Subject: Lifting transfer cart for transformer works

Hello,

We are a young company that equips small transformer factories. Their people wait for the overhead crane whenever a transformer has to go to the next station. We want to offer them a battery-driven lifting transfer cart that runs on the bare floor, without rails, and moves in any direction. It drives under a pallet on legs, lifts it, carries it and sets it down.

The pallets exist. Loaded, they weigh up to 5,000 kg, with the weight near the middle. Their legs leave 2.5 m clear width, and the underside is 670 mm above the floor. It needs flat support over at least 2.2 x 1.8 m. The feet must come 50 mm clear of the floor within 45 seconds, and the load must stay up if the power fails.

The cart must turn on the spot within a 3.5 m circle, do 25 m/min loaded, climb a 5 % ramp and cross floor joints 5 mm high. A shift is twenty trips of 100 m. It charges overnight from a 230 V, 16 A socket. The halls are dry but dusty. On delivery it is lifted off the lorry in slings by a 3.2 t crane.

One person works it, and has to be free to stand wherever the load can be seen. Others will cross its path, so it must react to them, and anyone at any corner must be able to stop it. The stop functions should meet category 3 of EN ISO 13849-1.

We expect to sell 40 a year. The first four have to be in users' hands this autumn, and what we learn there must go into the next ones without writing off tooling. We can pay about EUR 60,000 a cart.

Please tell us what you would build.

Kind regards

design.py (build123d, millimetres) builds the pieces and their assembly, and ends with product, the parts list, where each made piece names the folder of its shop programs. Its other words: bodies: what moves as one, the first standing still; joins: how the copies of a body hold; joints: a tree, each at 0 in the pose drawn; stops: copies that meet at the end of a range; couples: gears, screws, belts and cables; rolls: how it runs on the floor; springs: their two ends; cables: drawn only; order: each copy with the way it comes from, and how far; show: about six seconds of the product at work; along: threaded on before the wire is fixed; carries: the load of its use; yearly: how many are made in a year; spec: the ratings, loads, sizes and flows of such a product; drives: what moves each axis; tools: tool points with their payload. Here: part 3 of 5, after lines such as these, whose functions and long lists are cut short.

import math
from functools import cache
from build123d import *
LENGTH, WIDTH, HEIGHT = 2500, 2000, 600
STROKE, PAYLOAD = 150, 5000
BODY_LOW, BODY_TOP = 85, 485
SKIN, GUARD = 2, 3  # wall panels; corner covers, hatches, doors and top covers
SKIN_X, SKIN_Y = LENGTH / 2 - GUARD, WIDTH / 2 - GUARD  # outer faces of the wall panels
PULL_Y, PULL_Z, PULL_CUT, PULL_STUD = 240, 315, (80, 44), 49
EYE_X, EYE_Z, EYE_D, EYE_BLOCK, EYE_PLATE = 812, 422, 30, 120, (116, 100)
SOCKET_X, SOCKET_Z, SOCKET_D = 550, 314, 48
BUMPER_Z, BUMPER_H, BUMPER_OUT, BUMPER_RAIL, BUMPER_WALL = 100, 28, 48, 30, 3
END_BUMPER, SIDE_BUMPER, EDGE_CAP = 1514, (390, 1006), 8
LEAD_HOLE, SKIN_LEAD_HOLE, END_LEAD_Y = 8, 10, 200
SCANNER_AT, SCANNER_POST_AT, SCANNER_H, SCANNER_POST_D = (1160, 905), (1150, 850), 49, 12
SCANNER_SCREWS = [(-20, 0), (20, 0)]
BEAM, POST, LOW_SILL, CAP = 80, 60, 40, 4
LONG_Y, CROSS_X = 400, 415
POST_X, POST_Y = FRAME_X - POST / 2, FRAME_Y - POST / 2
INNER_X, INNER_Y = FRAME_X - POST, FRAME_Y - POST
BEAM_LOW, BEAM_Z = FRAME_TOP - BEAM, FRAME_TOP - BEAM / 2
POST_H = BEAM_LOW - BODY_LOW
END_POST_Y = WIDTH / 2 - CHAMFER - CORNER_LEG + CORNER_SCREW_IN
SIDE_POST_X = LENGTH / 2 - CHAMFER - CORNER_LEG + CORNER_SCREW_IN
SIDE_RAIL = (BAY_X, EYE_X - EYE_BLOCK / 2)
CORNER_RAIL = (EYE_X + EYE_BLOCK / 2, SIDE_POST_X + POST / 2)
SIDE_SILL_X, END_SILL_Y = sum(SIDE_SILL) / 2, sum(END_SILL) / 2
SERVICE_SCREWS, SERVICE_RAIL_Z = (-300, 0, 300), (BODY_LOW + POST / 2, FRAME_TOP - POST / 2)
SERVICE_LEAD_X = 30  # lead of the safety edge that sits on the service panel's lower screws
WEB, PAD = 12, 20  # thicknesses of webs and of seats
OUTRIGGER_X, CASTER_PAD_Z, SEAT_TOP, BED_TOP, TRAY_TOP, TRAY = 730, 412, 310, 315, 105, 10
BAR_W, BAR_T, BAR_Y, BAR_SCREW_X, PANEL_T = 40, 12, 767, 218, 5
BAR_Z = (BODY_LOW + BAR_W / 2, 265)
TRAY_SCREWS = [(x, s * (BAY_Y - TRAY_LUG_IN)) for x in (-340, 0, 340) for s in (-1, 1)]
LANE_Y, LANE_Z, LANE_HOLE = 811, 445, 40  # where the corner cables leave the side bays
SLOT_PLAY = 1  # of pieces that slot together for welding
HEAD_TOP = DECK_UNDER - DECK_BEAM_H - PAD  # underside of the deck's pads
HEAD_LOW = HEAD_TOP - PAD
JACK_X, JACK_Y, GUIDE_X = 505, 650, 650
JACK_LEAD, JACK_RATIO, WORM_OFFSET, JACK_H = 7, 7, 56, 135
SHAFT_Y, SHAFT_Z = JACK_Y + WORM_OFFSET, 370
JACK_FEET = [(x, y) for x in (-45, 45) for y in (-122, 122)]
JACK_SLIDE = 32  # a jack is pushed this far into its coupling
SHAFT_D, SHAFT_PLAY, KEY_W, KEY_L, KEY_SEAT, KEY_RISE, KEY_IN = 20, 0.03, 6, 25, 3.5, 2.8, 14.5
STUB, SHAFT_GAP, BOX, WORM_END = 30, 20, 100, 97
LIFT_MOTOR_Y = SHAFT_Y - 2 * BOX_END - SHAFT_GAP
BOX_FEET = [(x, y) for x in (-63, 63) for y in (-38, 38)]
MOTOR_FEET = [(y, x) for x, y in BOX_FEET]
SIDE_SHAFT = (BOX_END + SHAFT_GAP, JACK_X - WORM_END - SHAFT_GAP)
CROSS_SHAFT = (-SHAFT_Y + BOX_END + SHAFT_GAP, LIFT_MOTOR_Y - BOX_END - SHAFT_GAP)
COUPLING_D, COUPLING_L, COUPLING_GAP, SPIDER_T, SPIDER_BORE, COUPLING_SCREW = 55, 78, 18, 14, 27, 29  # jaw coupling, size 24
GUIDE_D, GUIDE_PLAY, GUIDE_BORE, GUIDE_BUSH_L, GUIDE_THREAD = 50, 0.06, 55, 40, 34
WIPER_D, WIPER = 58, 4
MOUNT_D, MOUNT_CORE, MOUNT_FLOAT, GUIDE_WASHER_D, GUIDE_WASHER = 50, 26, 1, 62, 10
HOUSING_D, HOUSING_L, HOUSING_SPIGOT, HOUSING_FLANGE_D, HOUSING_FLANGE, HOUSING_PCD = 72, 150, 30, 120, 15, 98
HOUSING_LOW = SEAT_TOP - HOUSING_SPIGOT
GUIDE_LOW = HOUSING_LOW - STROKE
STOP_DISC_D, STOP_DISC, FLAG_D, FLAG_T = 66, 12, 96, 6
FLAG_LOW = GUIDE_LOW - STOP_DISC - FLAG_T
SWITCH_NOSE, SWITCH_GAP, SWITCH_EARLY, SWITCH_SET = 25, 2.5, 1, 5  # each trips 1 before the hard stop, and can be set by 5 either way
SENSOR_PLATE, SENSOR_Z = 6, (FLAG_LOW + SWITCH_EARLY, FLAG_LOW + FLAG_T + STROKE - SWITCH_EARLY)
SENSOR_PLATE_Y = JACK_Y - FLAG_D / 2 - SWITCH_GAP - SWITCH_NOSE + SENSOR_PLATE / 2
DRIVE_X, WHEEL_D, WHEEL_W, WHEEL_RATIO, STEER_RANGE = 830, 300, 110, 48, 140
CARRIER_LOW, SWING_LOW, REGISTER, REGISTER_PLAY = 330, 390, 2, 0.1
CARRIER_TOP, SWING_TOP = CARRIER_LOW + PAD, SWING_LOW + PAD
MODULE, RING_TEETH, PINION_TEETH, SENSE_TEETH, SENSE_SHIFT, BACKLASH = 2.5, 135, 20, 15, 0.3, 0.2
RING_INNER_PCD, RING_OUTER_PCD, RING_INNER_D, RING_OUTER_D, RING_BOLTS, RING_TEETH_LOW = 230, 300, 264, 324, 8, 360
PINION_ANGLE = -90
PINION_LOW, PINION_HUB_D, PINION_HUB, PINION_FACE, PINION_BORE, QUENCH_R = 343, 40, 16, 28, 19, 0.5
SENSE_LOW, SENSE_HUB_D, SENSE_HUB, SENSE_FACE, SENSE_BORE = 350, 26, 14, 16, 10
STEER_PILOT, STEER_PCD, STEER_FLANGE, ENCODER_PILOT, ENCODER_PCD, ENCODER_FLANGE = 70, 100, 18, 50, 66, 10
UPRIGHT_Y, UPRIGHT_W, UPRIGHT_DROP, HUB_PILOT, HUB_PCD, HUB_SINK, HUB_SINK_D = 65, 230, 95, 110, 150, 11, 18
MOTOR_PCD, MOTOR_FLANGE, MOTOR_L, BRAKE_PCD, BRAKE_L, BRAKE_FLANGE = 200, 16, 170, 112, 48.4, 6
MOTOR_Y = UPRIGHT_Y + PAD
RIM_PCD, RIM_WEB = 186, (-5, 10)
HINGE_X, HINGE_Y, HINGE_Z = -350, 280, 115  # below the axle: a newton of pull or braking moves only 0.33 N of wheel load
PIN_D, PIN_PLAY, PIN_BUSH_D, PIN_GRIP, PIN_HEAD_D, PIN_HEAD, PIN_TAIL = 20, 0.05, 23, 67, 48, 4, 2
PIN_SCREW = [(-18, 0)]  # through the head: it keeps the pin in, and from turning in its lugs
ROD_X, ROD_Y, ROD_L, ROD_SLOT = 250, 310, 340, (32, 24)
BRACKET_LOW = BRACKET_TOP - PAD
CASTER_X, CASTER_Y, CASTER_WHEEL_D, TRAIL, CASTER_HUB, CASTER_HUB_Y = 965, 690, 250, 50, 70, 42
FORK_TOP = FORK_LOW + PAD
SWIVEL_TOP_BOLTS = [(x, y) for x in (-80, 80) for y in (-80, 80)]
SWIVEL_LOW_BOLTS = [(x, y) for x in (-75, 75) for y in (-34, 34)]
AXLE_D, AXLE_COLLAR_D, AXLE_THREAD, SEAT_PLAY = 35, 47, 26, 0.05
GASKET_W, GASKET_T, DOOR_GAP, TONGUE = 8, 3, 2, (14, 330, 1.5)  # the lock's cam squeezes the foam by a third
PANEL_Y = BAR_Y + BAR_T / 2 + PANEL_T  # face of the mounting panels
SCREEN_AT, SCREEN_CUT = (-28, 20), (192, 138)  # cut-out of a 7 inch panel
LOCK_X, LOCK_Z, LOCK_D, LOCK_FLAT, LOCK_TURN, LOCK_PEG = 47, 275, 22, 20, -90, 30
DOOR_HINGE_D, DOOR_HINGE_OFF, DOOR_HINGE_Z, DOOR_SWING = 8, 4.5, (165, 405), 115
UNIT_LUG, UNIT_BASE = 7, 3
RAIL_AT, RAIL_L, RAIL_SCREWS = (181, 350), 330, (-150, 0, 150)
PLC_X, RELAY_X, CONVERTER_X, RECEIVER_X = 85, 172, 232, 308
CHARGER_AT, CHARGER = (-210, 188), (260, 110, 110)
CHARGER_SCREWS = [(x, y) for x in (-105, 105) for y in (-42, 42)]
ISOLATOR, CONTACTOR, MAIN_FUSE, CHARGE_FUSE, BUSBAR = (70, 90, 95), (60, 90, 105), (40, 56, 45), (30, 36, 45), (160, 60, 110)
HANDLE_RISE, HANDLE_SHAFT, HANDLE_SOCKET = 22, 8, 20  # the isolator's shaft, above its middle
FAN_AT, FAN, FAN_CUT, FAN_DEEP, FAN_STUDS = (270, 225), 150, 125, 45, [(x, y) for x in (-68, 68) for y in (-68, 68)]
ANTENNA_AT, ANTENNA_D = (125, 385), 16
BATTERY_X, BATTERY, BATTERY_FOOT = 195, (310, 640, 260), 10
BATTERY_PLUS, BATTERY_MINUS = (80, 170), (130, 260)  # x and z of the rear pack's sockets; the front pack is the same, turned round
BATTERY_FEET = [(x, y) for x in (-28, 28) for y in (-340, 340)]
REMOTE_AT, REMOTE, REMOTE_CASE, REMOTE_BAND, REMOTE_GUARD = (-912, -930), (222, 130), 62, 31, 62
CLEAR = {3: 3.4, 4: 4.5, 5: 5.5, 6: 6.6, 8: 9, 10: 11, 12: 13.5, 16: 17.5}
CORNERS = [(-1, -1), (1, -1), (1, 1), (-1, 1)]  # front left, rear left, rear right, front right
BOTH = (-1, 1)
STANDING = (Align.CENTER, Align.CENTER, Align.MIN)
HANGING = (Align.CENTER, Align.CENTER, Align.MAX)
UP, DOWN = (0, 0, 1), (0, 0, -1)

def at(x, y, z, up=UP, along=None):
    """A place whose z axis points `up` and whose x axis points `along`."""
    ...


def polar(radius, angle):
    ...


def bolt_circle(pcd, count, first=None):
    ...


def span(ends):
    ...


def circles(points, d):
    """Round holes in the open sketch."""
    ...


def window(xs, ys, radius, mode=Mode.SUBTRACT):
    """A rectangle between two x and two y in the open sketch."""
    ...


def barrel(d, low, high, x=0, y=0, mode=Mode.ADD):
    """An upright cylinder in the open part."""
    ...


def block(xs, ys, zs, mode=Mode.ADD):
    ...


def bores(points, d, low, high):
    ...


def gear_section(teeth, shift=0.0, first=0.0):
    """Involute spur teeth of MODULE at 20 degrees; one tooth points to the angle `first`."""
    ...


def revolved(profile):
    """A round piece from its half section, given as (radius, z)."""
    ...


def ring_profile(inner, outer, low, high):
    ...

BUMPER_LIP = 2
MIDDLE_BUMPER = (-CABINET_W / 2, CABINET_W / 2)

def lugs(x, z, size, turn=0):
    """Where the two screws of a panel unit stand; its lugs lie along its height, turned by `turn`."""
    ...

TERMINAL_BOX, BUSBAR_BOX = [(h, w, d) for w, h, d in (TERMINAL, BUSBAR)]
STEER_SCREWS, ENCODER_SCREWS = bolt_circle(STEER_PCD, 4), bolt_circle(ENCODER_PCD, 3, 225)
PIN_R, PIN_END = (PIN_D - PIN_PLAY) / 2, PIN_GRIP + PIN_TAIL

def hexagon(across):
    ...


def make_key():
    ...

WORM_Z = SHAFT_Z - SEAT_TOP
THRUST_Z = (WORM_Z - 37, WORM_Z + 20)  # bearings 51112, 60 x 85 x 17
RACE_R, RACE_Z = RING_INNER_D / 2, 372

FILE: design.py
def make_ring_gear():
    top = SWING_LOW + REGISTER
    with BuildPart() as ring:
        extrude(Plane.XY.offset(RING_TEETH_LOW) * gear_section(RING_TEETH, first=PINION_ANGLE + 180 / RING_TEETH),
                amount=top - 4 - RING_TEETH_LOW, dir=UP)
        barrel(RING_OUTER_D, top - 4, top)
        add(revolved([(0, RING_TEETH_LOW), (RACE_R + 0.5, RING_TEETH_LOW), (RACE_R + 0.5, RACE_Z - 7), (RACE_R + 7.25, RACE_Z),
                      (RACE_R + 0.5, RACE_Z + 7), (RACE_R + 0.5, top), (0, top)]), mode=Mode.SUBTRACT)
        bores(bolt_circle(RING_OUTER_PCD, RING_BOLTS), 12, RING_TEETH_LOW, top)
    return ring.part


def make_ring_race():
    low, top = CARRIER_TOP - REGISTER, SWING_LOW - 5
    with BuildPart() as race:  # the row of rollers is drawn as a ridge
        add(revolved([(100, low), (RACE_R, low), (RACE_R, RACE_Z - 7.25), (RACE_R + 7.1, RACE_Z), (RACE_R, RACE_Z + 7.25), (RACE_R, top),
                      (100, top)]))
        bores(bolt_circle(RING_INNER_PCD, RING_BOLTS), 12, low, top)
    return race.part


def make_steering_motor():
    """Hangs under z = 0: planetary stage, motor, encoder. A key passes the motor's corners to the flange's screws."""
    with BuildPart() as motor:
        with BuildSketch():
            RectangleRounded(90, 90, 8)
            circles(STEER_SCREWS, CLEAR[6])
        extrude(amount=-STEER_FLANGE)
        barrel(STEER_PILOT - 0.04, 0, 5)
        barrel(80, -90, -STEER_FLANGE)
        with BuildSketch(Plane.XY.offset(-90)):
            RectangleRounded(80, 80, 32)
        extrude(amount=-115)
        barrel(70, -235, -205)
        for s, z, d in ((1, -180, 20), (-1, -220, 14)):
            with Locations(at(30 * s, 0, z, (s, 0, 0))):
                barrel(d, 0, 20)  # sockets
        bores([(0, 0)], 25.1, -25, 5)
        bores([(0, 0)], 61, -45.1, -24.9)
    return motor.part


def make_steering_output():
    top = PINION_LOW + PINION_HUB + PINION_FACE - CARRIER_LOW
    with BuildPart() as shaft:
        barrel(60, -45, -25)
        barrel(25, -25, PINION_LOW - CARRIER_LOW)
        barrel(PINION_BORE - SHAFT_PLAY, 0, top)
        with Locations(at(PINION_BORE / 2 - KEY_SEAT, 0, top - KEY_IN, (1, 0, 0), UP)):
            add(make_key())
    return shaft.part


def make_angle_encoder():
    with BuildPart() as encoder:
        barrel(78, -ENCODER_FLANGE, 0)
        barrel(ENCODER_PILOT - 0.04, 0, 4)
        barrel(58, -50, -ENCODER_FLANGE)
        barrel(14, -60, -50)
        bores(ENCODER_SCREWS, CLEAR[4], -ENCODER_FLANGE, 0)
        bores([(0, 0)], SENSE_BORE + 0.1, -25, 4)
        bores([(0, 0)], 41, -30.1, -24.9)
    return encoder.part


def make_encoder_shaft():
    top = SENSE_LOW + SENSE_HUB + SENSE_FACE - CARRIER_LOW
    with BuildPart() as shaft:
        barrel(40, -30, -25)  # code disc
        barrel(SENSE_BORE - SHAFT_PLAY, -25, top)
        block((-SENSE_BORE, 1 - SENSE_BORE / 2), (-5, 5), (SENSE_LOW - CARRIER_LOW, top), Mode.SUBTRACT)  # flat for the set screw
    return shaft.part


def make_hub_spindle():
    """This and the wheel's other parts lie about the axle, z = 0 in the middle of the tread."""
    face = UPRIGHT_Y
    with BuildPart() as spindle:
        add(revolved([(10.5, -31), (45, -31), (45, face - 12), (90, face - 12), (90, face), (HUB_PILOT / 2 - 0.02, face),
                      (HUB_PILOT / 2 - 0.02, face + 8), (22.05, face + 8), (22.05, 19.9), (10.5, 19.9)]))
        bores(bolt_circle(HUB_PCD, 8), 10, face - 12, face)
    return spindle.part


def make_wheel_hub():
    web = RIM_WEB[1]
    with BuildPart() as hub:
        add(revolved([(0, -55), (76, -55), (80, -51), (80, web), (105, web), (105, web + 20), (80, web + 20), (80, 50), (62, 50), (62, -45),
                      (0, -45)]))
        bores(bolt_circle(RIM_PCD, 8), 12, web, web + 20)
    return hub.part


def make_hub_bearing():
    return revolved([(45, 0), (51, 0), (51, 3), (56, 5), (56, 0), (61.95, 0), (61.95, 22), (57, 22), (57, 19), (52, 17), (52, 22),
                     (45, 22)])


def make_hub_seal():
    return revolved([(44.6, 1), (46.6, 1), (49, 6), (60, 6), (60, 0), (62.2, 0), (62.2, 8), (47.5, 8)])  # lip seal 90 x 124 x 8


MOTOR_SHAFT_D, MOTOR_SHAFT_END = 24, 35


def make_sun_shaft():
    with BuildPart() as sun:
        add(revolved([(0, -44), (18, -44), (18, -31.1), (10, -31.1), (10, 20), (22, 20), (22, 72), (MOTOR_SHAFT_D / 2 + 0.02, 72),
                      (MOTOR_SHAFT_D / 2 + 0.02, 30), (0, 30)]))
        block((-4, 4), (0, MOTOR_SHAFT_D / 2 + 3.3), (30, 72), Mode.SUBTRACT)
    return sun.part


def make_wheel_rim():
    w, (low, high) = WHEEL_W / 2, RIM_WEB
    with BuildPart() as rim:
        add(revolved([(80.05, low), (113, low), (115, -w), (125, -w), (125, w), (115, w), (113, high), (80.05, high)]))
        bores(bolt_circle(RIM_PCD, 8), CLEAR[12], low, high)
    return rim.part


def make_drive_tyre():
    with BuildPart() as tyre:
        Cylinder(WHEEL_D / 2, WHEEL_W)
        fillet(tyre.edges().filter_by(GeomType.CIRCLE), 8)
        Cylinder(125, WHEEL_W, mode=Mode.SUBTRACT)
    return tyre.part


MOTOR_BACK, MOTOR_BEARING_Z = MOTOR_Y + MOTOR_L, (MOTOR_Y + 2, MOTOR_Y + MOTOR_L - 20)
BRAKE_Y = MOTOR_BACK + BRAKE_FLANGE
MOTOR_PLUG = (130, 215, 45)  # the power socket, from the axle: forward, along it, up

def make_motor_case():
    with BuildPart() as case:
        with BuildSketch(Plane.XY.offset(MOTOR_Y)):
            RectangleRounded(176, 176, 14)
            circles(bolt_circle(MOTOR_PCD, 4), CLEAR[12])
        extrude(amount=MOTOR_FLANGE)
        barrel(HUB_PILOT - 0.04, MOTOR_Y - 4, MOTOR_Y)
        barrel(164, MOTOR_Y, MOTOR_BACK)
        block((-152, -70), (-35, 35), (175, 245))  # terminal box
        with Locations(at(-MOTOR_PLUG[0], 35, MOTOR_PLUG[1], (0, 1, 0))):
            barrel(30, 0, MOTOR_PLUG[2] - 35)
        with Locations(at(75, 0, MOTOR_PLUG[1], (1, 0, 0))):
            barrel(16, 0, 20)  # encoder socket
        front, back = MOTOR_BEARING_Z
        add(revolved([(0, MOTOR_Y - 4), (17, MOTOR_Y - 4), (17, front), (31, front), (31, front + 18), (74, front + 18), (74, back),
                      (31, back), (31, back + 16), (17, back + 16), (17, MOTOR_BACK), (0, MOTOR_BACK)]), mode=Mode.SUBTRACT)
        bores(bolt_circle(BRAKE_PCD, 3, 90), 6, MOTOR_BACK - 16, MOTOR_BACK)
    return case.part


def make_motor_stator():
    return revolved([(52, 110), (70, 110), (70, 122), (74, 122), (74, 206), (70, 206), (70, 218), (52, 218), (52, 206), (46, 206),
                     (46, 122), (52, 122)])


def make_motor_bearing():
    return revolved([(15, 0), (19, 0), (19, 1), (27, 1), (27, 0), (31, 0), (31, 16), (27, 16), (27, 15), (19, 15), (19, 16), (15, 16)])


def make_motor_encoder():
    return revolved(ring_profile(42, 100, MOTOR_BEARING_Z[1] - 8, MOTOR_BEARING_Z[1]))


def make_motor_rotor():
    front, back, r = MOTOR_BEARING_Z[0] + 16, MOTOR_BEARING_Z[1], MOTOR_SHAFT_D / 2
    with BuildPart() as rotor:
        add(revolved([(0, MOTOR_SHAFT_END), (r, MOTOR_SHAFT_END), (r, MOTOR_Y - 4), (14.97, MOTOR_Y - 4), (14.97, front), (18, front),
                      (18, 122), (45, 122), (45, 206), (18, 206), (18, back),
                      (14.97, back), (14.97, MOTOR_BACK), (9.99, MOTOR_BACK), (9.99, MOTOR_BACK + 30), (0, MOTOR_BACK + 30)]))
        block((-4, 4), (0, r + 3), (MOTOR_SHAFT_END + 3, 70))  # keys
        block((-KEY_W / 2, KEY_W / 2), (0, 12.5), (BRAKE_Y + 1, BRAKE_Y + 19))
    return rotor.part


BRAKE_OD, BRAKE_DISC, BRAKE_PLATE, BRAKE_GAP, BRAKE_HUB, BRAKE_SLEEVE = 128, 9, 7, 0.2, 34, 10


def make_brake_body():
    low, screws = BRAKE_DISC + BRAKE_PLATE + BRAKE_GAP, bolt_circle(BRAKE_PCD, 3, 90)
    with BuildPart() as body:
        barrel(BRAKE_OD, low, BRAKE_L)
        chamfer(body.edges().group_by(Axis.Z)[-1], 1.3)
        for x, y in screws:
            barrel(BRAKE_SLEEVE, 0, low, x, y)
        bores([(0, 0)], BRAKE_HUB + 1, 0, BRAKE_L)
        bores(screws, 6.4, 0, BRAKE_L)
    return body.part


def make_brake_plate():
    with BuildPart() as plate:
        add(revolved(ring_profile(BRAKE_HUB + 1, BRAKE_OD - 1, BRAKE_DISC, BRAKE_DISC + BRAKE_PLATE)))
        bores(bolt_circle(BRAKE_PCD, 3, 90), BRAKE_SLEEVE + 0.4, 0, BRAKE_L)
    return plate.part


def make_brake_flange():
    """The steel counter face of the lining."""
    with BuildPart() as flange:
        add(revolved(ring_profile(BRAKE_HUB + 1, BRAKE_OD, -BRAKE_FLANGE, 0)))
        bores(bolt_circle(BRAKE_PCD, 3, 90), 6.4, -BRAKE_FLANGE, 0)
    return flange.part


def make_brake_band():
    """Shuts the air gap against dust."""
    return revolved(ring_profile(BRAKE_OD, BRAKE_OD + 4, -4, BRAKE_DISC + BRAKE_PLATE + 5))


def make_brake_lever():
    """The hand release: a yoke on two pivots, with a handle that latches open for towing."""
    r, z = BRAKE_OD / 2, 33
    with BuildPart() as lever:
        add(revolved(ring_profile(BRAKE_OD + 6, BRAKE_OD + 12, z - 6, z + 6)))
        block((-BRAKE_OD, BRAKE_OD), (-BRAKE_OD, -8), (0, BRAKE_L), Mode.SUBTRACT)
        with Locations(*[at(s * r, 0, z, (s, 0, 0)) for s in BOTH]):
            barrel(8, 0, 4)
        with Locations(at(0, r + 4, z, (0, 1, 0))):
            barrel(8, 0, 55)
            barrel(18, 40, 58)
    return lever.part


def make_brake_rotor():
    with BuildPart() as rotor:
        barrel(BRAKE_PCD - BRAKE_SLEEVE - 2, 0, BRAKE_DISC)
        barrel(BRAKE_HUB, 0, 20)
        bores([(0, 0)], 20, 0, 20)
        block((-KEY_W / 2, KEY_W / 2), (0, 10 + KEY_RISE), (0, 20), Mode.SUBTRACT)
    return rotor.part


SWIVEL_RACE_Z = FORK_TOP + 30


def make_swivel_head():
    low, z = CASTER_PAD_Z - PAD, SWIVEL_RACE_Z
    with BuildPart() as head:
        with BuildSketch(Plane.XY.offset(low)):
            RectangleRounded(200, 200, 18)
            circles(SWIVEL_TOP_BOLTS, 16)
        extrude(amount=PAD)
        add(revolved([(38, z - 18), (60, z - 18), (60, z - 9), (68.9, z), (60, z + 9), (60, low), (38, low)]))  # the balls are drawn as a ridge
    return head.part


def make_swivel_ring():
    z = SWIVEL_RACE_Z
    with BuildPart() as ring:
        add(revolved([(60.3, FORK_TOP), (100, FORK_TOP), (100, z + 12), (94, z + 18), (60.3, z + 18), (60.3, z + 8.8), (69, z),
                      (60.3, z - 8.8)]))
        bores(SWIVEL_LOW_BOLTS, 16, FORK_TOP, FORK_TOP + 28)
    return ring.part


CASTER_TREAD, CASTER_RIM, CASTER_WALL, CASTER_BOSS, CASTER_BEARING = 60, 224, 7.7, 86, (72, 17)


def make_caster_wheel():
    inside, (seat, wide) = CASTER_RIM / 2 - CASTER_WALL, CASTER_BEARING
    with BuildPart() as centre:
        with Locations((0, 0, CASTER_HUB / 2)):
            Cylinder(CASTER_RIM / 2, CASTER_TREAD)
            Cylinder(inside, CASTER_TREAD, mode=Mode.SUBTRACT)
            Cylinder(inside + 0.1, CASTER_WALL)
            with PolarLocations((inside + CASTER_BOSS / 2) / 2, 6):
                Box(inside - CASTER_BOSS / 2 + 2, 0.8 * CASTER_WALL, 0.7 * CASTER_TREAD)
            Cylinder(CASTER_BOSS / 2, CASTER_HUB - 1)
            Cylinder(seat / 2 - 2, CASTER_HUB, mode=Mode.SUBTRACT)
        for low in (0, CASTER_HUB - wide - 0.5):
            bores([(0, 0)], seat, low, low + wide + 0.5)
    return centre.part


def make_caster_tread():
    with BuildPart() as tread:
        with Locations((0, 0, CASTER_HUB / 2)):
            Cylinder(CASTER_WHEEL_D / 2, CASTER_TREAD)
            fillet(tread.edges().filter_by(GeomType.CIRCLE), 3)
            Cylinder(CASTER_RIM / 2, CASTER_TREAD, mode=Mode.SUBTRACT)
    return tread.part


def make_caster_bearings():
    seat, wide = CASTER_BEARING
    with BuildPart() as bearings:
        barrel(AXLE_D + 10, 0, CASTER_HUB)  # inner rings and the spacer between them
        for low in (0.8, CASTER_HUB - wide - 0.2):
            barrel(seat, low, low + wide - 0.6)
        bores([(0, 0)], AXLE_D, 0, CASTER_HUB)
    return bearings.part


# ---------------------------------------------------------------- bought controls and fittings
DEVICE_D, DEVICE_NUT, DEVICE_BARREL, DEVICE_DEEP = 22, (29, 6), 13, 47  # 22 mm panel devices; the panel's face is z = 0


def device_body(collar, high):
    with BuildPart() as body:
        barrel(collar, 0, high)
        fillet(body.edges().group_by(Axis.Z)[-1], 1.2)
        barrel(DEVICE_D, -DEVICE_BARREL, 0)
    return body.part


def make_stop_body():
    with BuildPart() as body:
        add(device_body(29.5, 11))
        bores([(0, 0)], 0.82 * DEVICE_D + 0.3, 5, 11)
    return body.part


def make_stop_head(d):
    with BuildPart() as head:
        barrel(d, 20, 39)
        fillet(head.edges().group_by(Axis.Z)[-1], 0.24 * d)
        fillet(head.edges().group_by(Axis.Z)[0], 1.5)
        barrel(0.82 * DEVICE_D, 10.2, 20)
    return head.part


def make_device_nut():
    d, high = DEVICE_NUT
    with BuildPart() as nut:
        barrel(d, -SKIN - high, -SKIN)
        bores(bolt_circle(d, 12), 0.1 * d, -SKIN - high, -SKIN)
        bores([(0, 0)], DEVICE_D, -SKIN - high, -SKIN)
    return nut.part


def make_contact_block():
    with BuildPart() as contacts:
        block((-14.75, 14.75), (-14.75, 14.75), (-DEVICE_BARREL - 6, -DEVICE_BARREL))
        with GridLocations(10, 0, 2, 1):
            block((-4.85, 4.85), (-19, 19), (-DEVICE_DEEP, -DEVICE_BARREL - 6))
    return contacts.part


def make_push_button():
    with BuildPart() as button:
        add(device_body(29.5, 12))
        bores([(0, 0)], 23, 10, 12)
    return button.part


def make_button_cap():
    return revolved([(0, 10), (11, 10), (11, 12.5), (10, 13.5), (0, 13.5)])


def make_selector():
    with BuildPart() as selector:
        add(device_body(36, 11))
        with BuildSketch(Plane.XY.offset(11)):
            SlotOverall(36, 10, rotation=60)
        extrude(amount=17)
    return selector.part


def make_key_switch():
    with BuildPart() as switch:
        add(device_body(44, 12))
        barrel(20, 12, 16)
        with BuildSketch(Plane.YZ):
            window((-12, 12), (15, 38), 7, Mode.ADD)
        extrude(amount=1.2, both=True)
    return switch.part


def make_buzzer():
    with BuildPart() as buzzer:
        add(device_body(29, 7))
        barrel(DEVICE_D - 1, -DEVICE_DEEP, -DEVICE_BARREL)
        bores(bolt_circle(12, 6), 3, 4, 7)
    return buzzer.part


LAMP_DEEP = 42


def make_corner_lamp():
    with BuildPart() as lamp:
        barrel(48, 0, 22)
        fillet(lamp.edges().group_by(Axis.Z)[-1], 12)
        barrel(DEVICE_D, -LAMP_DEEP, 0)
    return lamp.part


SCREEN_GLASS, SCREEN_DEEP, SCREEN_SCREWS = (158, 96), 34, [(0, -58), (0, 58)]


def make_screen():
    with BuildPart() as screen:
        with BuildSketch():
            RectangleRounded(SCREEN_CUT[0] + 12, SCREEN_CUT[1] + 10, 5)
        extrude(amount=6)
        Box(SCREEN_CUT[0] - 1, SCREEN_CUT[1] - 1, SCREEN_DEEP, align=HANGING)
        with Locations((0, 4, 6)):
            Box(*SCREEN_GLASS, 2, align=HANGING, mode=Mode.SUBTRACT)
        bores(SCREEN_SCREWS, 5, -SCREEN_DEEP, 12 - SCREEN_DEEP)
    return screen.part


def make_screen_glass():
    with BuildPart() as glass:
        with Locations((0, 4, 4)):
            Box(*SCREEN_GLASS, 1.5, align=STANDING)
    return glass.part


def make_screen_clamp():
    edge = (SCREEN_CUT[1] - 1) / 2
    with BuildPart() as clamp:
        block((-60, 60), (edge + 1, edge + 4), (-SCREEN_DEEP - 3, -SKIN))
        block((-60, 60), (edge - 20, edge + 4), (-SCREEN_DEEP - 3, -SCREEN_DEEP))
        bores(SCREEN_SCREWS[1:], CLEAR[5], -SCREEN_DEEP - 3, 0)
    return clamp.part


def lock_sector(ends, radius, play=0):
    """The room between two angles at the barrel's inner end."""
    with BuildSketch(Plane.XY.offset(-18)) as sector:
        Polygon((0, 0), *[polar(LOCK_D, a) for a in (ends[0], sum(ends) / 2, ends[1])], align=None)
        Circle(radius - play, mode=Mode.INTERSECT)
    return sector.sketch


def make_lock_barrel():
    with BuildPart() as lock:
        barrel(LOCK_D, -18, 0)
        block((-LOCK_D, LOCK_D), (-LOCK_FLAT / 2, LOCK_FLAT / 2), (-18, 0), Mode.INTERSECT)
        barrel(30, 0, 5)
        bores([(0, 0)], 12.1, -18, 5)
        extrude(lock_sector((LOCK_TURN + LOCK_PEG, 2 * LOCK_PEG), 9), amount=5, dir=UP, mode=Mode.SUBTRACT)  # its ends stop the knob's peg
    return lock.part


def make_lock_nut():
    with BuildPart() as nut:
        extrude(Plane.XY.offset(-GUARD) * hexagon(27), amount=4, dir=DOWN)
        bores([(0, 0)], LOCK_D, -10, 0)
    return nut.part


def make_lock_knob():
    with BuildPart() as knob:
        barrel(12, -18.1, 5.1)
        extrude(lock_sector((LOCK_PEG, 2 * LOCK_PEG), 9, 0.2), amount=4.5, dir=UP)
        barrel(28, 5.1, 12)
        with BuildSketch(Plane.XY.offset(12)) as wing:
            Polygon((-11, -24), (11, -24), (5, 32), (-5, 32), align=None)
            fillet(wing.vertices(), 4)
        extrude(amount=14)
    return knob.part


def make_lock_cam():
    """It opens upward, so that its weight keeps it on its stop."""
    grip = -GUARD - DOOR_GAP - SKIN  # bears behind the frame's middle bar
    with BuildPart() as cam:
        with BuildSketch(Plane.XZ):
            Polygon((9, -21.1), (9, -18.1), (-20, -18.1), (-28, grip), (-43, grip), (-43, grip - 3), (-29.5, grip - 3), (-21.5, -21.1),
                    align=None)
        extrude(amount=9, both=True)
        with BuildSketch(Plane.YZ):  # the ramp draws the door onto its gasket
            Polygon((-9, grip), (-9, grip - 2), (0, grip), align=None)
        extrude(amount=-43, mode=Mode.SUBTRACT)
    return cam.part


def make_hinge_leaf():
    with BuildPart() as leaf:
        barrel(DOOR_HINGE_D, -25, 0)
        block((-2, 2), (0, DOOR_HINGE_OFF + DOOR_GAP), (-25, 0))
        barrel(5, 0, 18)
    return leaf.part


def make_hinge_socket():
    """Its web points to -x, and is welded to the edge of its leaf."""
    with BuildPart() as socket:
        barrel(DOOR_HINGE_D, 0, 25)
        block((-DOOR_HINGE_OFF, 0), (1 - DOOR_HINGE_OFF, DOOR_HINGE_OFF - 1), (0, 25))
        bores([(0, 0)], 5.1, 0, 20)
    return socket.part


def make_weld_stud():  # ISO 13918 PT, M4 x 10
    return revolved([(0, 0), (2.75, 0), (2.75, 1), (1.75, 1), (1.75, 2), (2, 2), (2, 9.6), (1.6, 10), (0, 10)])


def make_pull():
    w, h = PULL_CUT
    with BuildPart() as pull:
        with BuildSketch():
            RectangleRounded(110, 60, 4)
        extrude(amount=5)
        chamfer(pull.edges().group_by(Axis.Z)[-1], 2)
        with BuildSketch():
            RectangleRounded(w, h, 3)
        extrude(amount=-24)
        block((2 - w / 2, w / 2 - 2), (2 - h / 2, 12), (-22, 5), Mode.SUBTRACT)
        block((2 - w / 2, w / 2 - 2), (12, h / 2 - 2), (-22, -1), Mode.SUBTRACT)  # finger room behind the lip
        for s in BOTH:
            barrel(4, -11, 0, s * PULL_STUD)
    return pull.part


def make_charging_socket():
    with BuildPart() as socket:
        with BuildSketch():
            RectangleRounded(72, 80, 10)
        extrude(amount=6)
        with BuildSketch(Plane.XY.offset(6)):
            RectangleRounded(58, 66, 12)
        extrude(amount=10)  # flap
        fillet(socket.edges().group_by(Axis.Z)[-1], 4)
        with Locations((0, 34, 9)):
            Cylinder(5, 44, rotation=(0, 90, 0))
        barrel(SOCKET_D, -45, 0)
    return socket.part


def make_socket_nut():
    return revolved(ring_profile(SOCKET_D, 60, -SKIN - 8, -SKIN))


def safety_edge(ends):
    """The rubber profile: a foot in the rail with a groove over the screw heads, and a hollow nose with the contact strips."""
    foot, neck = BUMPER_H / 2 - BUMPER_WALL, BUMPER_H / 2 - BUMPER_WALL - BUMPER_LIP
    with BuildPart() as edge:
        with BuildSketch(Plane.YZ.offset(ends[0])):
            with Locations((BUMPER_OUT - BUMPER_H / 2, 0)):
                Circle(BUMPER_H / 2)
            window((0, BUMPER_RAIL), (-BUMPER_H, BUMPER_H), 0)
            window((BUMPER_WALL, BUMPER_RAIL - BUMPER_WALL), (-foot, foot), 0, Mode.ADD)
            window((BUMPER_WALL, BUMPER_RAIL), (-neck, neck), 0, Mode.ADD)
            window((0, BUMPER_WALL + 5), (-6.5, 6.5), 0)
        extrude(amount=span(ends))
        with Locations((sum(ends) / 2, BUMPER_OUT - 12, 0)):
            Cylinder(7, span(ends) - 2 * EDGE_CAP - 2, rotation=(0, 90, 0), mode=Mode.SUBTRACT)
    return edge.part


def make_end_safety_edge():
    with BuildPart() as edge:
        add(safety_edge((-END_BUMPER / 2, END_BUMPER / 2)))
        for x in (-END_BUMPER / 2, END_BUMPER / 2 - EDGE_CAP):  # rubber end caps
            with BuildSketch(Plane.YZ.offset(x)) as cap:
                window((0, BUMPER_OUT), (-BUMPER_H / 2 - 1, BUMPER_H / 2 + 1), 0, Mode.ADD)
                fillet(cap.vertices().group_by(Axis.X)[-1], BUMPER_H / 2 - 1)
            extrude(amount=EDGE_CAP)
    return edge.part


def make_side_safety_edge():
    return safety_edge(SIDE_BUMPER)


def make_middle_safety_edge():
    return safety_edge(MIDDLE_BUMPER)


def make_scanner():
    with BuildPart() as scanner:
        add(revolved([(0, 0), (42, 0), (42, 6), (31, 7), (31, 14), (0, 14)]))
        bores(SCANNER_SCREWS, 6, 0, 12)
    return scanner.part


def make_scanner_window():
    return revolved([(0, 14), (28, 14), (30, SCANNER_H - 8), (30, SCANNER_H - 1), (0, SCANNER_H - 1)])


def make_panel_unit(size, fins=False, holes=CLEAR[5]):
    """An electric unit on a base with two lugs; its terminals lie in the top, bottom and front."""
    w, h, d = size
    with BuildPart() as unit:
        Box(w, h, d, align=STANDING)
        chamfer(unit.edges().group_by(Axis.Z)[-1], 2)
        Box(min(w, 30), h + 4 * UNIT_LUG, UNIT_BASE, align=STANDING)
        bores(lugs(0, 0, size), holes, 0, UNIT_BASE)
        if fins:
            with Locations((w / 2 - 6, 0, 12)):
                with Locations(*[(0, 0, 7 * k) for k in range(4)]):
                    Box(12, h, 4, mode=Mode.SUBTRACT)
    return unit.part


def make_isolator():
    with BuildPart() as isolator:
        add(make_panel_unit(ISOLATOR))
        with Locations((0, HANDLE_RISE, ISOLATOR[2])):
            Box(HANDLE_SHAFT, HANDLE_SHAFT, HANDLE_SOCKET, align=HANGING, mode=Mode.SUBTRACT)
    return isolator.part


def make_isolator_shaft():
    """It clips into the isolator's square socket."""
    with BuildPart() as shaft:
        Box(HANDLE_SHAFT, HANDLE_SHAFT, SKIN_Y + 4 - PANEL_Y - ISOLATOR[2] + HANDLE_SOCKET, align=STANDING)
        chamfer(shaft.edges().filter_by(Axis.Z, reverse=True), 1)
    return shaft.part


def make_isolator_handle():
    """It takes a padlock when it is off, and slides off its square shaft with the panel."""
    with BuildPart() as handle:
        add(device_body(64, 12))
        with BuildSketch(Plane.XY.offset(12)):
            SlotOverall(60, 16, rotation=90)
        extrude(amount=22)
        with Locations((0, 18, 24)):
            Cylinder(4, 16, rotation=(0, 90, 0), mode=Mode.SUBTRACT)
        with Locations((0, 0, -DEVICE_BARREL)):
            Box(HANDLE_SHAFT + 0.4, HANDLE_SHAFT + 0.4, DEVICE_BARREL + 8, align=STANDING, mode=Mode.SUBTRACT)
            Cone(8, 4, 4, align=STANDING, mode=Mode.SUBTRACT)
    return handle.part


FAN_GRILLE, FAN_MAT = 12, (FAN_CUT - 7, FAN_CUT - 7, 8)


def make_filter_fan():
    """Louvres that shed rain, a pocket for the mat, and the fan behind; its blades aren't drawn"""
    half = FAN_MAT[0] / 2
    with BuildPart() as fan:
        with BuildSketch():
            RectangleRounded(FAN, FAN, 5)
        extrude(amount=FAN_GRILLE)
        with BuildSketch():
            RectangleRounded(FAN_CUT - 1, FAN_CUT - 1, 3)
        extrude(amount=-FAN_DEEP)
        Box(*FAN_MAT, align=HANGING, mode=Mode.SUBTRACT)
        with BuildSketch(Plane.YZ):
            with GridLocations(12, 0, 9, 1):
                Polygon((-2, 0), (6, 0), (-6, FAN_GRILLE), (-14, FAN_GRILLE), align=None)
        extrude(amount=half, both=True, mode=Mode.SUBTRACT)
        bores([(0, 0)], 2 * half - 2, -FAN_DEEP, 0)
        barrel(48, -FAN_DEEP, -FAN_MAT[2])
        block((-half, half), (-3, 3), (-FAN_DEEP, 4 - FAN_DEEP))
        for x, y in FAN_STUDS:
            barrel(4, -10, 0, x, y)
    return fan.part


def make_filter_mat():
    with BuildPart() as mat:
        Box(*FAN_MAT, align=HANGING)
    return mat.part


def make_antenna():
    with BuildPart() as antenna:
        barrel(80, 0, 30)
        fillet(antenna.edges().group_by(Axis.Z)[-1], 18)
        barrel(ANTENNA_D, -12, 0)
    return antenna.part


def make_antenna_nut():
    with BuildPart() as nut:
        extrude(Plane.XY.offset(-SKIN) * hexagon(22), amount=4, dir=DOWN)
        bores([(0, 0)], ANTENNA_D, -10, 0)
    return nut.part


def make_terminal_block():
    w, h, d = TERMINAL_BOX
    with BuildPart() as terminals:
        add(make_panel_unit(TERMINAL_BOX))
        with Locations((0, 0, d)):
            with GridLocations(w / 2, 12, 2, 8):
                Box(6, 7, 6, align=HANGING, mode=Mode.SUBTRACT)
    return terminals.part


RAIL_SECTION = [(s * y, z) for s in BOTH for y, z in [(13.5, 0), (13.5, 6.5), (17.5, 6.5), (17.5, 7.5), (12.5, 7.5), (12.5, 1)][::-s]]  # EN 60715, 35 x 7.5
RAIL_UNITS = {"Controller": (PLC_X, (120, 100, 75)), "Safety relay": (RELAY_X, (45, 100, 110)), "Converter": (CONVERTER_X, (65, 100, 110)),
              "Radio receiver": (RECEIVER_X, (75, 100, 65))}


def make_din_rail():
    with BuildPart() as rail:
        with BuildSketch(Plane.YZ):
            Polygon(*RAIL_SECTION, align=None)
        extrude(amount=RAIL_L / 2, both=True)
        bores([(x, 0) for x in RAIL_SCREWS], CLEAR[5], 0, 1)
    return rail.part


def make_rail_unit(size):
    w, h, d = size
    with BuildPart() as unit:
        block((-w / 2, w / 2), (-h / 2, h / 2), (4, d))
        with Locations(*[(0, s * h / 2, d) for s in BOTH]):
            Box(w, 24, 24, mode=Mode.SUBTRACT)  # steps for the terminals
        block((-w, w), (-17.5, 17.5), (6.5, 7.5), Mode.SUBTRACT)  # its clip grips the rail
        block((-w, w), (-16.9, 16.9), (0, 6.5), Mode.SUBTRACT)
    return unit.part


def make_charger():
    w, h, d = CHARGER
    with BuildPart() as charger:
        Box(w, h, d, align=STANDING)
        with Locations((-30, 0, d)):
            with GridLocations(14, 0, 12, 1):
                Box(8, h, 20, align=HANGING, mode=Mode.SUBTRACT)
        block((-w, w), (-28, 28), (0, 4), Mode.SUBTRACT)  # it stands on two ribs
        bores(CHARGER_SCREWS, 5, 0, 12)
    return charger.part


BATTERY_POLES = [(x - BATTERY_X, z - TRAY_TOP) for x, z in (BATTERY_PLUS, BATTERY_MINUS)]
BATTERY_END = BATTERY[1] / 2 + 8


def make_battery():
    w, l, h = BATTERY
    with BuildPart() as battery:
        Box(w, l, h - 12, align=STANDING)
        with Locations((0, 0, h - 12)):
            with GridLocations(w / 2 - 3, l / 6 - 1, 2, 6):  # twelve cells with their valves
                Box(w / 2 - 9, l / 6 - 7, 8, align=STANDING)
                barrel(26, 8, 12)
        for s in BOTH:  # lifting lugs
            with BuildSketch(Plane.XZ.offset(s * (l / 2 - 2.5))):
                window((-22, 22), (h - 40, h + 28), 10, Mode.ADD)
                circles([(0, h + 8)], 22)
            extrude(amount=2.5, both=True)
        block((-43, 43), (-355, 355), (0, BATTERY_FOOT))
        bores(BATTERY_FEET, CLEAR[10], 0, BATTERY_FOOT)
        with Locations(*[at(x, 0, z, (0, 1, 0)) for x, z in BATTERY_POLES]):
            Cylinder(15, 2 * BATTERY_END)  # sockets at both ends
    return battery.part


# ---------------------------------------------------------------- radio transmitter, bought
REMOTE_DECK = REMOTE_CASE + REMOTE_BAND


def remote_outline(z, grow, back=0):
    with BuildSketch(Plane.XY.offset(z)) as outline:
        with Locations((0, back)):
            RectangleRounded(REMOTE[0] + 2 * grow, REMOTE[1] + 2 * grow + 2 * back, 26 + grow / 2)
    return outline.sketch.face()


def make_remote_case():
    with BuildPart() as case:
        loft([remote_outline(0, -15), remote_outline(12, -9), remote_outline(REMOTE_CASE, -1)], ruled=True)
    return case.part


def make_remote_top():
    with BuildPart() as top:
        extrude(remote_outline(REMOTE_CASE, 0), amount=REMOTE_BAND, dir=UP)
        chamfer(top.edges().group_by(Axis.Z)[-1], 2)
    return top.part


def make_remote_guard():
    low, high, (w, d) = REMOTE_DECK, REMOTE_DECK + REMOTE_GUARD, REMOTE
    with BuildPart() as guard:
        loft([remote_outline(low, -4), remote_outline(high, 13, 8)], ruled=True)
        loft([remote_outline(low + 3, -14), remote_outline(high, 1, 8)], ruled=True, mode=Mode.SUBTRACT)
        with BuildSketch(Plane.XZ) as front:  # open toward the operator
            Trapezoid(w + 4, 2 * REMOTE_GUARD, 80, rotation=180, align=(Align.CENTER, Align.MAX))
        extrude(Pos(0, -25, low + 9) * front.sketch, amount=d, dir=(0, -1, 0), mode=Mode.SUBTRACT)
        with BuildSketch(Plane.XZ):  # the back dips in the middle
            with Locations((0, high + 390)):
                Circle(404)
        extrude(amount=-d, mode=Mode.SUBTRACT)
        with BuildSketch(Plane.YZ):  # hand holes in both ends
            window((-d / 2 + 10, d / 2 - 12), (low + 9, high - 14), 15, Mode.ADD)
        extrude(amount=w, both=True, mode=Mode.SUBTRACT)
    return guard.part


def make_joystick():
    return revolved([(0, 0), (21, 0), (21, 6), (15, 10), (18, 14), (12, 19), (15, 23), (9, 28), (11, 32), (6, 37), (10, 39), (11, 56),
                     (8, 59), (0, 59)])


def make_remote_stop():
    return revolved([(0, 0), (9, 0), (9, 12), (16, 13), (16, 21), (12, 25), (0, 26)])


def make_remote_toggle():
    return revolved([(0, 0), (6, 0), (6, 8), (2.5, 10), (3, 26), (0, 27)])


# ---------------------------------------------------------------- placing, joining and the order of assembly
PLACES, BODIES = {}, {"chassis": []}
JOINS, JOINTS, STOPS, COUPLES, SPRINGS, DRIVES, WHEELS, LOADS, ORDER = [], [], [], [], [], [], [], [], []
SCREW_KINDS = {"Cap screw": "ISO4762", "Button screw": "ISO7380", "Hexagon screw": "ISO4017", "Set screw": "ISO4026"}
SKIN_SCREW, PANEL_SCREW = "Button screw M6x12", "Button screw M5x8"
END_NAME, SIDE_NAME = {-1: "front", 1: "rear"}, {-1: "left", 1: "right"}
LIFT_IN = 700  # how far a piece travels, where nothing else is said


def point(frame, x=0, y=0, z=0):
    return [round(v, 3) for v in (frame * Pos(x, y, z)).position]


def way(frame, x=0, y=0, z=1):
    return [round(v, 6) for v in (frame * Pos(x, y, z)).position - frame.position]


def facing(x, y, z, out):
    """An upright place whose y axis points out."""
    return at(x, y, z, UP, (out[1], -out[0], 0))


def upended(x, y, out):
    """A post's place: its x axis points up, its y axis out."""
    return at(x, y, BODY_LOW + POST_H / 2, (-out[1], out[0], 0), UP)


def wall(x, y, z, out):
    """A place on a wall: its z axis points out, its y axis up."""
    return at(x, y, z, (out[0], out[1], 0), (-out[1], out[0], 0))


def lying(sx, sy, z, t):
    """A plate that is drawn at the rear right, turned or turned over to its corner, with its underside at z."""
    return at(0, 0, z if sx == sy else z + t, (0, 0, sx * sy), (sx, 0, 0))


def across(x, t, sy):
    """A plate that is drawn in y and z, standing with its middle at x."""
    return at(x - sy * t / 2, 0, 0, (sy, 0, 0), (0, sy, 0))


def lengthwise(y, t, sx=1):
    """A plate that is drawn in x and z, standing with its middle at y."""
    return at(0, y + sx * t / 2, 0, (0, -sx, 0), (sx, 0, 0))


def spots(frame, points, z, up=UP):
    return [frame * at(x, y, z, up) for x, y in points]


def copy(name, place, body="chassis"):
    PLACES.setdefault(name, []).append(place)
    BODIES.setdefault(body, []).append(f"{name}-{len(PLACES[name])}")
    return BODIES[body][-1]


def put(steps, names, toward=UP, travel=LIFT_IN, path=None):
    steps.append({"put": names, "path": path} if path else {"put": names, "from": list(toward), "travel": travel})


def join(new, **joins):
    JOINS.extend([new, old, kind] for kind, olds in joins.items() for old in olds)
    return new


def fit(steps, name, place, toward=None, body="chassis", travel=LIFT_IN, path=None, **joins):
    """One more copy. It comes along its own z axis, or from `toward`, and is joined to copies that are there."""
    new = copy(name, place, body)
    put(steps, [new], toward or way(place), travel, path)
    return join(new, **joins)


def unit(steps, place, parts, toward=None, travel=LIFT_IN, path=None):
    """A bought unit, whose parts are given as (name, body) or (name, body, place within the unit)."""
    new = [copy(name, place * (within[0] if within else Location()), body) for name, body, *within in parts]
    put(steps, new, toward or way(place), travel, path)
    return new


def screws(steps, name, places, body="chassis"):
    new = [copy(name, place, body) for place in places]
    put(steps, new, way(places[0]), int(name.rpartition("x")[2]) + 5)
    return new


def group(steps, name, inner, toward=UP, travel=LIFT_IN, path=None):
    steps.append({"group": name, "steps": inner})
    put(steps, ["@" + name], toward, travel, path)


def hinge(name, on, frame, limits=None, **words):
    """The body `name` turns about the z axis of the frame."""
    JOINTS.append({"name": name, "type": "hinge", "on": on, "moves": name, "at": point(frame), "axis": way(frame),
                   **({"range": limits} if limits else {}), **words})


def couple(follows, drive, ratio, between, **words):
    COUPLES.append({"follows": follows, "drive": drive, "ratio": ratio, "between": between, **words})


def pivot(steps, frame, body):
    """A headed pin along the frame's z axis, centred on it, and its screw."""
    pin = fit(steps, "Pivot pin", frame * Pos(0, 0, -PIN_GRIP / 2), way(frame, z=-1), body, PIN_END + 5)
    screws(steps, "Button screw M6x16", spots(frame, PIN_SCREW, -PIN_GRIP / 2 - PIN_HEAD, DOWN), body)
    return pin


def weld_chassis(steps):
    """Returns the spring brackets, which stop the drive units' swing."""
    long, cross, end, inner, side_post, end_post, web, rail, bracket = ({} for _ in range(9))
    leads = []
    long[-1] = fit(steps, "Long beam", facing(0, -LONG_Y, BEAM_Z, (0, -1)))
    for sx in BOTH:
        cross[sx] = fit(steps, "Cross beam", facing(sx * CROSS_X, 0, BEAM_Z, (sx, 0)), weld=[long[-1]])
    long[1] = fit(steps, "Long beam", facing(0, LONG_Y, BEAM_Z, (0, 1)), weld=cross.values())
    for sx in BOTH:
        end[sx] = fit(steps, "End beam", facing(sx * POST_X, 0, BEAM_Z, (sx, 0)), weld=long.values())
    for c in CORNERS:
        sx, sy = c
        side, front = (0, sy), (sx, 0)
        inner[c] = fit(steps, "Inner post", upended(sx * CROSS_X, sy * LONG_Y, side), DOWN, weld=[long[sy]])
        web[c] = fit(steps, "Bulkhead", across(sx * CROSS_X, WEB, sy), (0, sy, 0), weld=[long[sy], inner[c]])
        outrigger = fit(steps, "Outrigger", across(sx * OUTRIGGER_X, WEB, sy), (0, sy, 0), weld=[long[sy]])
        seat = fit(steps, "Jack seat", lying(sx, sy, SEAT_TOP - PAD, PAD), DOWN, weld=[web[c], outrigger])
        rail[c] = fit(steps, "Side rail", at(sx * sum(SIDE_RAIL) / 2, sy * POST_Y, BEAM_Z, UP, (sx, 0, 0)), weld=[web[c], outrigger])
        eye = fit(steps, "Eye block", facing(sx * EYE_X, sy * POST_Y, EYE_Z, side), weld=[rail[c]])
        corner_rail = fit(steps, "Corner rail", at(sx * sum(CORNER_RAIL) / 2, sy * POST_Y, BEAM_Z, UP, (sx, 0, 0)), weld=[eye])
        for tube, x, y, out in ((rail[c], SIDE_RAIL[0], POST_Y, (-sx, 0)), (corner_rail, CORNER_RAIL[1], POST_Y, front),
                                (end[sx], POST_X, END_POST_Y + POST / 2, side)):
            fit(steps, "Rail cap", wall(sx * x, sy * y, BEAM_Z, out) * Pos(0, -SLOT_PLAY / 2, -CAP), travel=50, weld=[tube])
        fit(steps, "Caster pad", lying(sx, sy, CASTER_PAD_Z, PAD), UP, weld=[long[sy], end[sx], outrigger, eye, corner_rail])
        side_post[c] = fit(steps, "Wall post", upended(sx * CROSS_X, sy * POST_Y, side), DOWN, weld=[rail[c], web[c]])
        end_post[c] = fit(steps, "Wall post", upended(sx * POST_X, sy * LONG_Y, front), DOWN, weld=[end[sx]])
        bracket[c] = fit(steps, "Spring bracket", lying(sx, sy, BRACKET_LOW, PAD), DOWN, weld=[end_post[c]])
        fit(steps, "Spring cup", at(sx * (DRIVE_X + ROD_X), sy * ROD_Y, BRACKET_LOW, DOWN), weld=[bracket[c]])
        post = fit(steps, "Corner post", upended(sx * SIDE_POST_X, sy * POST_Y, side), DOWN, weld=[corner_rail])
        sill = fit(steps, "Side sill", facing(sx * SIDE_SILL_X, sy * POST_Y, BODY_LOW + LOW_SILL / 2, side), DOWN,
                   weld=[post, side_post[c]])
        leads.append((sill, wall(sx * SIDE_SILL_X, sy * INNER_Y, BUMPER_Z, (0, -sy))))
        post = fit(steps, "Corner post", upended(sx * POST_X, sy * END_POST_Y, front), DOWN, weld=[end[sx]])
        fit(steps, "End sill", facing(sx * POST_X, sy * END_SILL_Y, BODY_LOW + LOW_SILL / 2, front), DOWN, weld=[post, end_post[c]])
        fit(steps, "Sill", facing(sx * (CROSS_X + POST_X) / 2, sy * LONG_Y, BODY_LOW + POST / 2, side), DOWN, weld=[inner[c], end_post[c]])
        if c == (1, 1):
            fit(steps, "Sensor plate", Pos(GUIDE_X, 0, 0) * lengthwise(SENSOR_PLATE_Y, SENSOR_PLATE), DOWN, weld=[seat])
    for s in BOTH:
        sill = fit(steps, "Hatch sill", facing(s * POST_X, 0, BODY_LOW + BEAM / 2, (s, 0)), DOWN, weld=[end_post[s, k] for k in BOTH])
        leads += [(sill, wall(s * INNER_X, k * END_LEAD_Y, BUMPER_Z, (-s, 0))) for k in BOTH]
        sill = fit(steps, "Sill", facing(s * CROSS_X, 0, BODY_LOW + POST / 2, (s, 0)), DOWN, weld=[inner[s, k] for k in BOTH])
        for y in [side * HINGE_Y + k * (PIN_GRIP - PAD) / 2 for side in BOTH for k in BOTH]:  # each pair is reamed from the bay's middle
            fit(steps, "Hinge lug", Pos(s * (DRIVE_X + HINGE_X), 0, HINGE_Z) * lengthwise(y, PAD, s), DOWN, weld=[sill])
        sill = fit(steps, "Middle sill", at(0, s * LONG_Y, BODY_LOW + POST / 2), DOWN, weld=[inner[k, s] for k in BOTH])
        for x, y in TRAY_SCREWS:
            if s * y > 0:
                fit(steps, "Tray lug", facing(x, y, TRAY_TOP, (0, s)), DOWN, weld=[sill])
        webs = [web[k, s] for k in BOTH]
        fit(steps, *(("Motor bed", at(0, 0, BED_TOP - WEB)) if s > 0 else ("Box bed", at(0, -SHAFT_Y, BED_TOP - WEB))), weld=webs)
        for z in BAR_Z[::-1]:
            fit(steps, "Panel bar", facing(0, s * BAR_Y, z, (0, s)), DOWN, weld=webs)
    for z, ends in zip(SERVICE_RAIL_Z, (side_post, rail)):
        tube = fit(steps, "Service rail", facing(0, POST_Y, z, (0, 1)), (0, 1, 0), weld=[ends[k, 1] for k in BOTH])
        if z == SERVICE_RAIL_Z[0]:
            leads.append((tube, wall(SERVICE_LEAD_X, INNER_Y, z, (0, -1))))
    for (sx, sy), bulkhead in web.items():
        fit(steps, "Bulkhead grommet", wall(sx * (CROSS_X + WEB / 2), sy * LANE_Y, LANE_Z, (sx, 0)), travel=30, snap=[bulkhead])
    for sill, place in leads:
        fit(steps, "Cable bush", place, travel=2 * POST, glue=[sill])  # bedded in sealant, which also keeps water out of the sill
    return bracket

def couple_shaft(steps, place, body):
    """A coupling is pushed on against the place's x axis, keyways down. Returns the place of its outer set screw, which is set later."""
    hubs = [("Coupling hub", body, at(0, 0, 0, (s, 0, 0), DOWN)) for s in BOTH]
    unit(steps, place, hubs + [("Coupling spider", *hubs[0][1:])], way(place, 1, 0, 0), COUPLING_L)
    near, far = [place * Pos(s * COUPLING_SCREW, 0, SHAFT_D / 2 + 12) for s in BOTH]
    screws(steps, "Set screw M5x12", [near], body)
    return [far]


def feed_line_shaft(steps, name, ends, frame, body):
    """A shaft with two keys and two couplings, fed in along the frame's x axis. Returns the places of its set screws."""
    inner, length = [], span(ends)
    place = frame * at(sum(ends) / 2, 0, 0, DOWN)
    shaft = fit(inner, name, place, None, body)
    for s in BOTH:
        fit(inner, "Key", place * Pos(s * (length / 2 - KEY_IN), 0, SHAFT_D / 2 - KEY_SEAT), None, body, 20)
    sets = [p for s, x in zip(BOTH, ends) for p in couple_shaft(inner, frame * at(x + s * SHAFT_GAP / 2, 0, 0, UP, (s, 0, 0)), body)]
    group(steps, shaft.lower(), inner, way(frame, 1, 0, 0), LENGTH / 2 + length / 2)
    return sets


def fit_lift(steps):
    sets, bevels = {}, {}
    motor = at(0, LIFT_MOTOR_Y, SHAFT_Z)
    by = unit(steps, motor, [("Lift motor", "chassis"), ("Lift motor shaft", "cross shaft", Rot(0, 0, 90))])
    screws(steps, "Cap screw M10x25", spots(motor, MOTOR_FEET, BED_TOP + WEB - SHAFT_Z))
    axis = at(0, 0, SHAFT_Z, UP, (0, -1, 0))
    sets["cross shaft"] = feed_line_shaft(steps, "Cross shaft", (-CROSS_SHAFT[1], -CROSS_SHAFT[0]), axis, "cross shaft")
    sets["cross shaft"] += couple_shaft(steps, at(0, (LIFT_MOTOR_Y + SHAFT_Y) / 2, SHAFT_Z, UP, (0, 1, 0)), "cross shaft")
    for sy in BOTH:
        body, box = f"{SIDE_NAME[sy]} shaft", at(0, sy * SHAFT_Y, SHAFT_Z, UP, (sy, 0, 0))
        hand = Rot(0, 0, 90 - 90 * sy)  # the left box has its wheel on the other side, so that all four jacks rise together
        bevels[sy] = unit(steps, box, [("Bevel case", "chassis"), ("Bevel input", "cross shaft"), ("Bevel output", body, hand)],
                          (0, sy, 0))[1:]
        screws(steps, "Cap screw M10x25", spots(box, BOX_FEET, BED_TOP + WEB - SHAFT_Z))
        sets[body] = [p for sx in BOTH for p in feed_line_shaft(steps, "Side shaft", SIDE_SHAFT,
                at(0, sy * SHAFT_Y, SHAFT_Z, UP, (sx, 0, 0)), body)]
        hinge(body, "chassis", at(0, sy * SHAFT_Y, SHAFT_Z, (sy, 0, 0)))
    hinge("cross shaft", "chassis", at(0, 0, SHAFT_Z, (0, 1, 0)))
    for sx, sy in CORNERS:
        name, jack = f"{END_NAME[sx]} {SIDE_NAME[sy]} jack wheel", at(sx * JACK_X, sy * JACK_Y, SEAT_TOP, UP, (sy, 0, 0))
        bearings = [("Jack bearing", "chassis", place) for place in (Pos(0, 0, THRUST_Z[0]), at(0, 0, THRUST_Z[1] + 17, DOWN))]
        parts = [("Jack housing", "chassis"), ("Jack screw", "deck"), ("Jack wheel", name),
                 ("Jack worm", f"{SIDE_NAME[sy]} shaft", Pos(0, WORM_OFFSET, WORM_Z)), *bearings]
        parts.append(("Jack cap", "chassis", at(sx * sy * (WORM_END - STUB), WORM_OFFSET, WORM_Z, (sx * sy, 0, 0))))
        parts.append(("Jack bellows", "chassis", Pos(0, 0, JACK_H)))  # it opens with the stroke, but is drawn closed
        housing, screw, wheel, worm = unit(steps, jack, parts, path=[[sx * JACK_SLIDE, 0, 0], [0, 0, LIFT_IN]])[:4]
        screws(steps, "Cap screw M16x40", spots(jack, JACK_FEET, PAD))
        hinge(name, "chassis", jack)
        couple(name, "lift", -360 / JACK_LEAD, [wheel, screw], unit=True)
        STOPS.append({"joint": "lift", "at": 0, "between": [screw, housing]})
        couple(f"{SIDE_NAME[sy]} shaft", name, JACK_RATIO, [worm, wheel], unit=True)
    for sy in BOTH:
        couple("cross shaft", f"{SIDE_NAME[sy]} shaft", 1, bevels[sy], unit=True)
    for body, places in sets.items():
        screws(steps, "Set screw M5x12", places, body)
    for z in SENSOR_Z[::-1]:
        switch = at(GUIDE_X, SENSOR_PLATE_Y - SENSOR_PLATE / 2, z, (0, 1, 0))
        fit(steps, "Proximity switch", switch, path=[[0, -40, 0], [0, 0, -LIFT_IN]])
        fit(steps, "Switch nut", switch * Pos(0, 0, SENSOR_PLATE), travel=SWITCH_NOSE)
    for sx, sy in CORNERS:
        inner, guide = [], at(sx * GUIDE_X, sy * JACK_Y, 0)
        housing = fit(inner, "Guide housing", guide * Pos(0, 0, HOUSING_LOW))
        for mouth in (guide * at(0, 0, HOUSING_LOW + WIPER, DOWN), guide * Pos(0, 0, HOUSING_LOW + HOUSING_L - WIPER)):
            fit(inner, "Guide bush", mouth * Pos(0, 0, -GUIDE_BUSH_L), travel=60, press=[housing])
            fit(inner, "Guide wiper", mouth, travel=20, press=[housing])
        group(steps, housing.lower(), inner)
        screws(steps, "Cap screw M10x35", spots(guide, bolt_circle(HOUSING_PCD, 4, 0), SEAT_TOP + HOUSING_FLANGE))
        inner = []
        post = fit(inner, "Guide post", guide * Pos(0, 0, GUIDE_LOW), body="deck")
        bushed, place = [], guide * at(0, 0, HEAD_LOW, UP, (0, 1, 0))
        head = fit(bushed, "Guide head", place, None, "deck")
        join(unit(bushed, place, [(f"Mount {part}", "deck") for part in ("shell", "ring", "core")], travel=40)[0], press=[head])
        group(inner, head.lower(), bushed)
        fit(inner, "Guide washer", guide * Pos(0, 0, HEAD_TOP + MOUNT_FLOAT), None, "deck")
        screws(inner, "Hexagon screw M12x50", [guide * Pos(0, 0, HEAD_TOP + MOUNT_FLOAT + GUIDE_WASHER)], "deck")
        group(steps, post.lower(), inner)
        disc = fit(steps, "Stop disc", guide * Pos(0, 0, GUIDE_LOW - STOP_DISC), DOWN, "deck")
        flagged = (sx, sy) == (1, 1)
        if flagged:
            fit(steps, "Switch flag", guide * Pos(0, 0, FLAG_LOW), DOWN, "deck")
        screws(steps, "Cap screw M16x40", [guide * at(0, 0, FLAG_LOW if flagged else GUIDE_LOW - STOP_DISC, DOWN)], "deck")
        STOPS.append({"joint": "lift", "at": STROKE, "between": [disc, housing]})
    JOINTS.insert(0, {"name": "lift", "type": "slide", "on": "chassis", "moves": "deck", "at": [GUIDE_X, JACK_Y, SEAT_TOP],
                      "axis": list(UP), "range": [0, STROKE]})
    DRIVES.append({"joint": "lift", "by": by, "rated": 75000, "peak": 110000, "speed": 5, "brake": True})
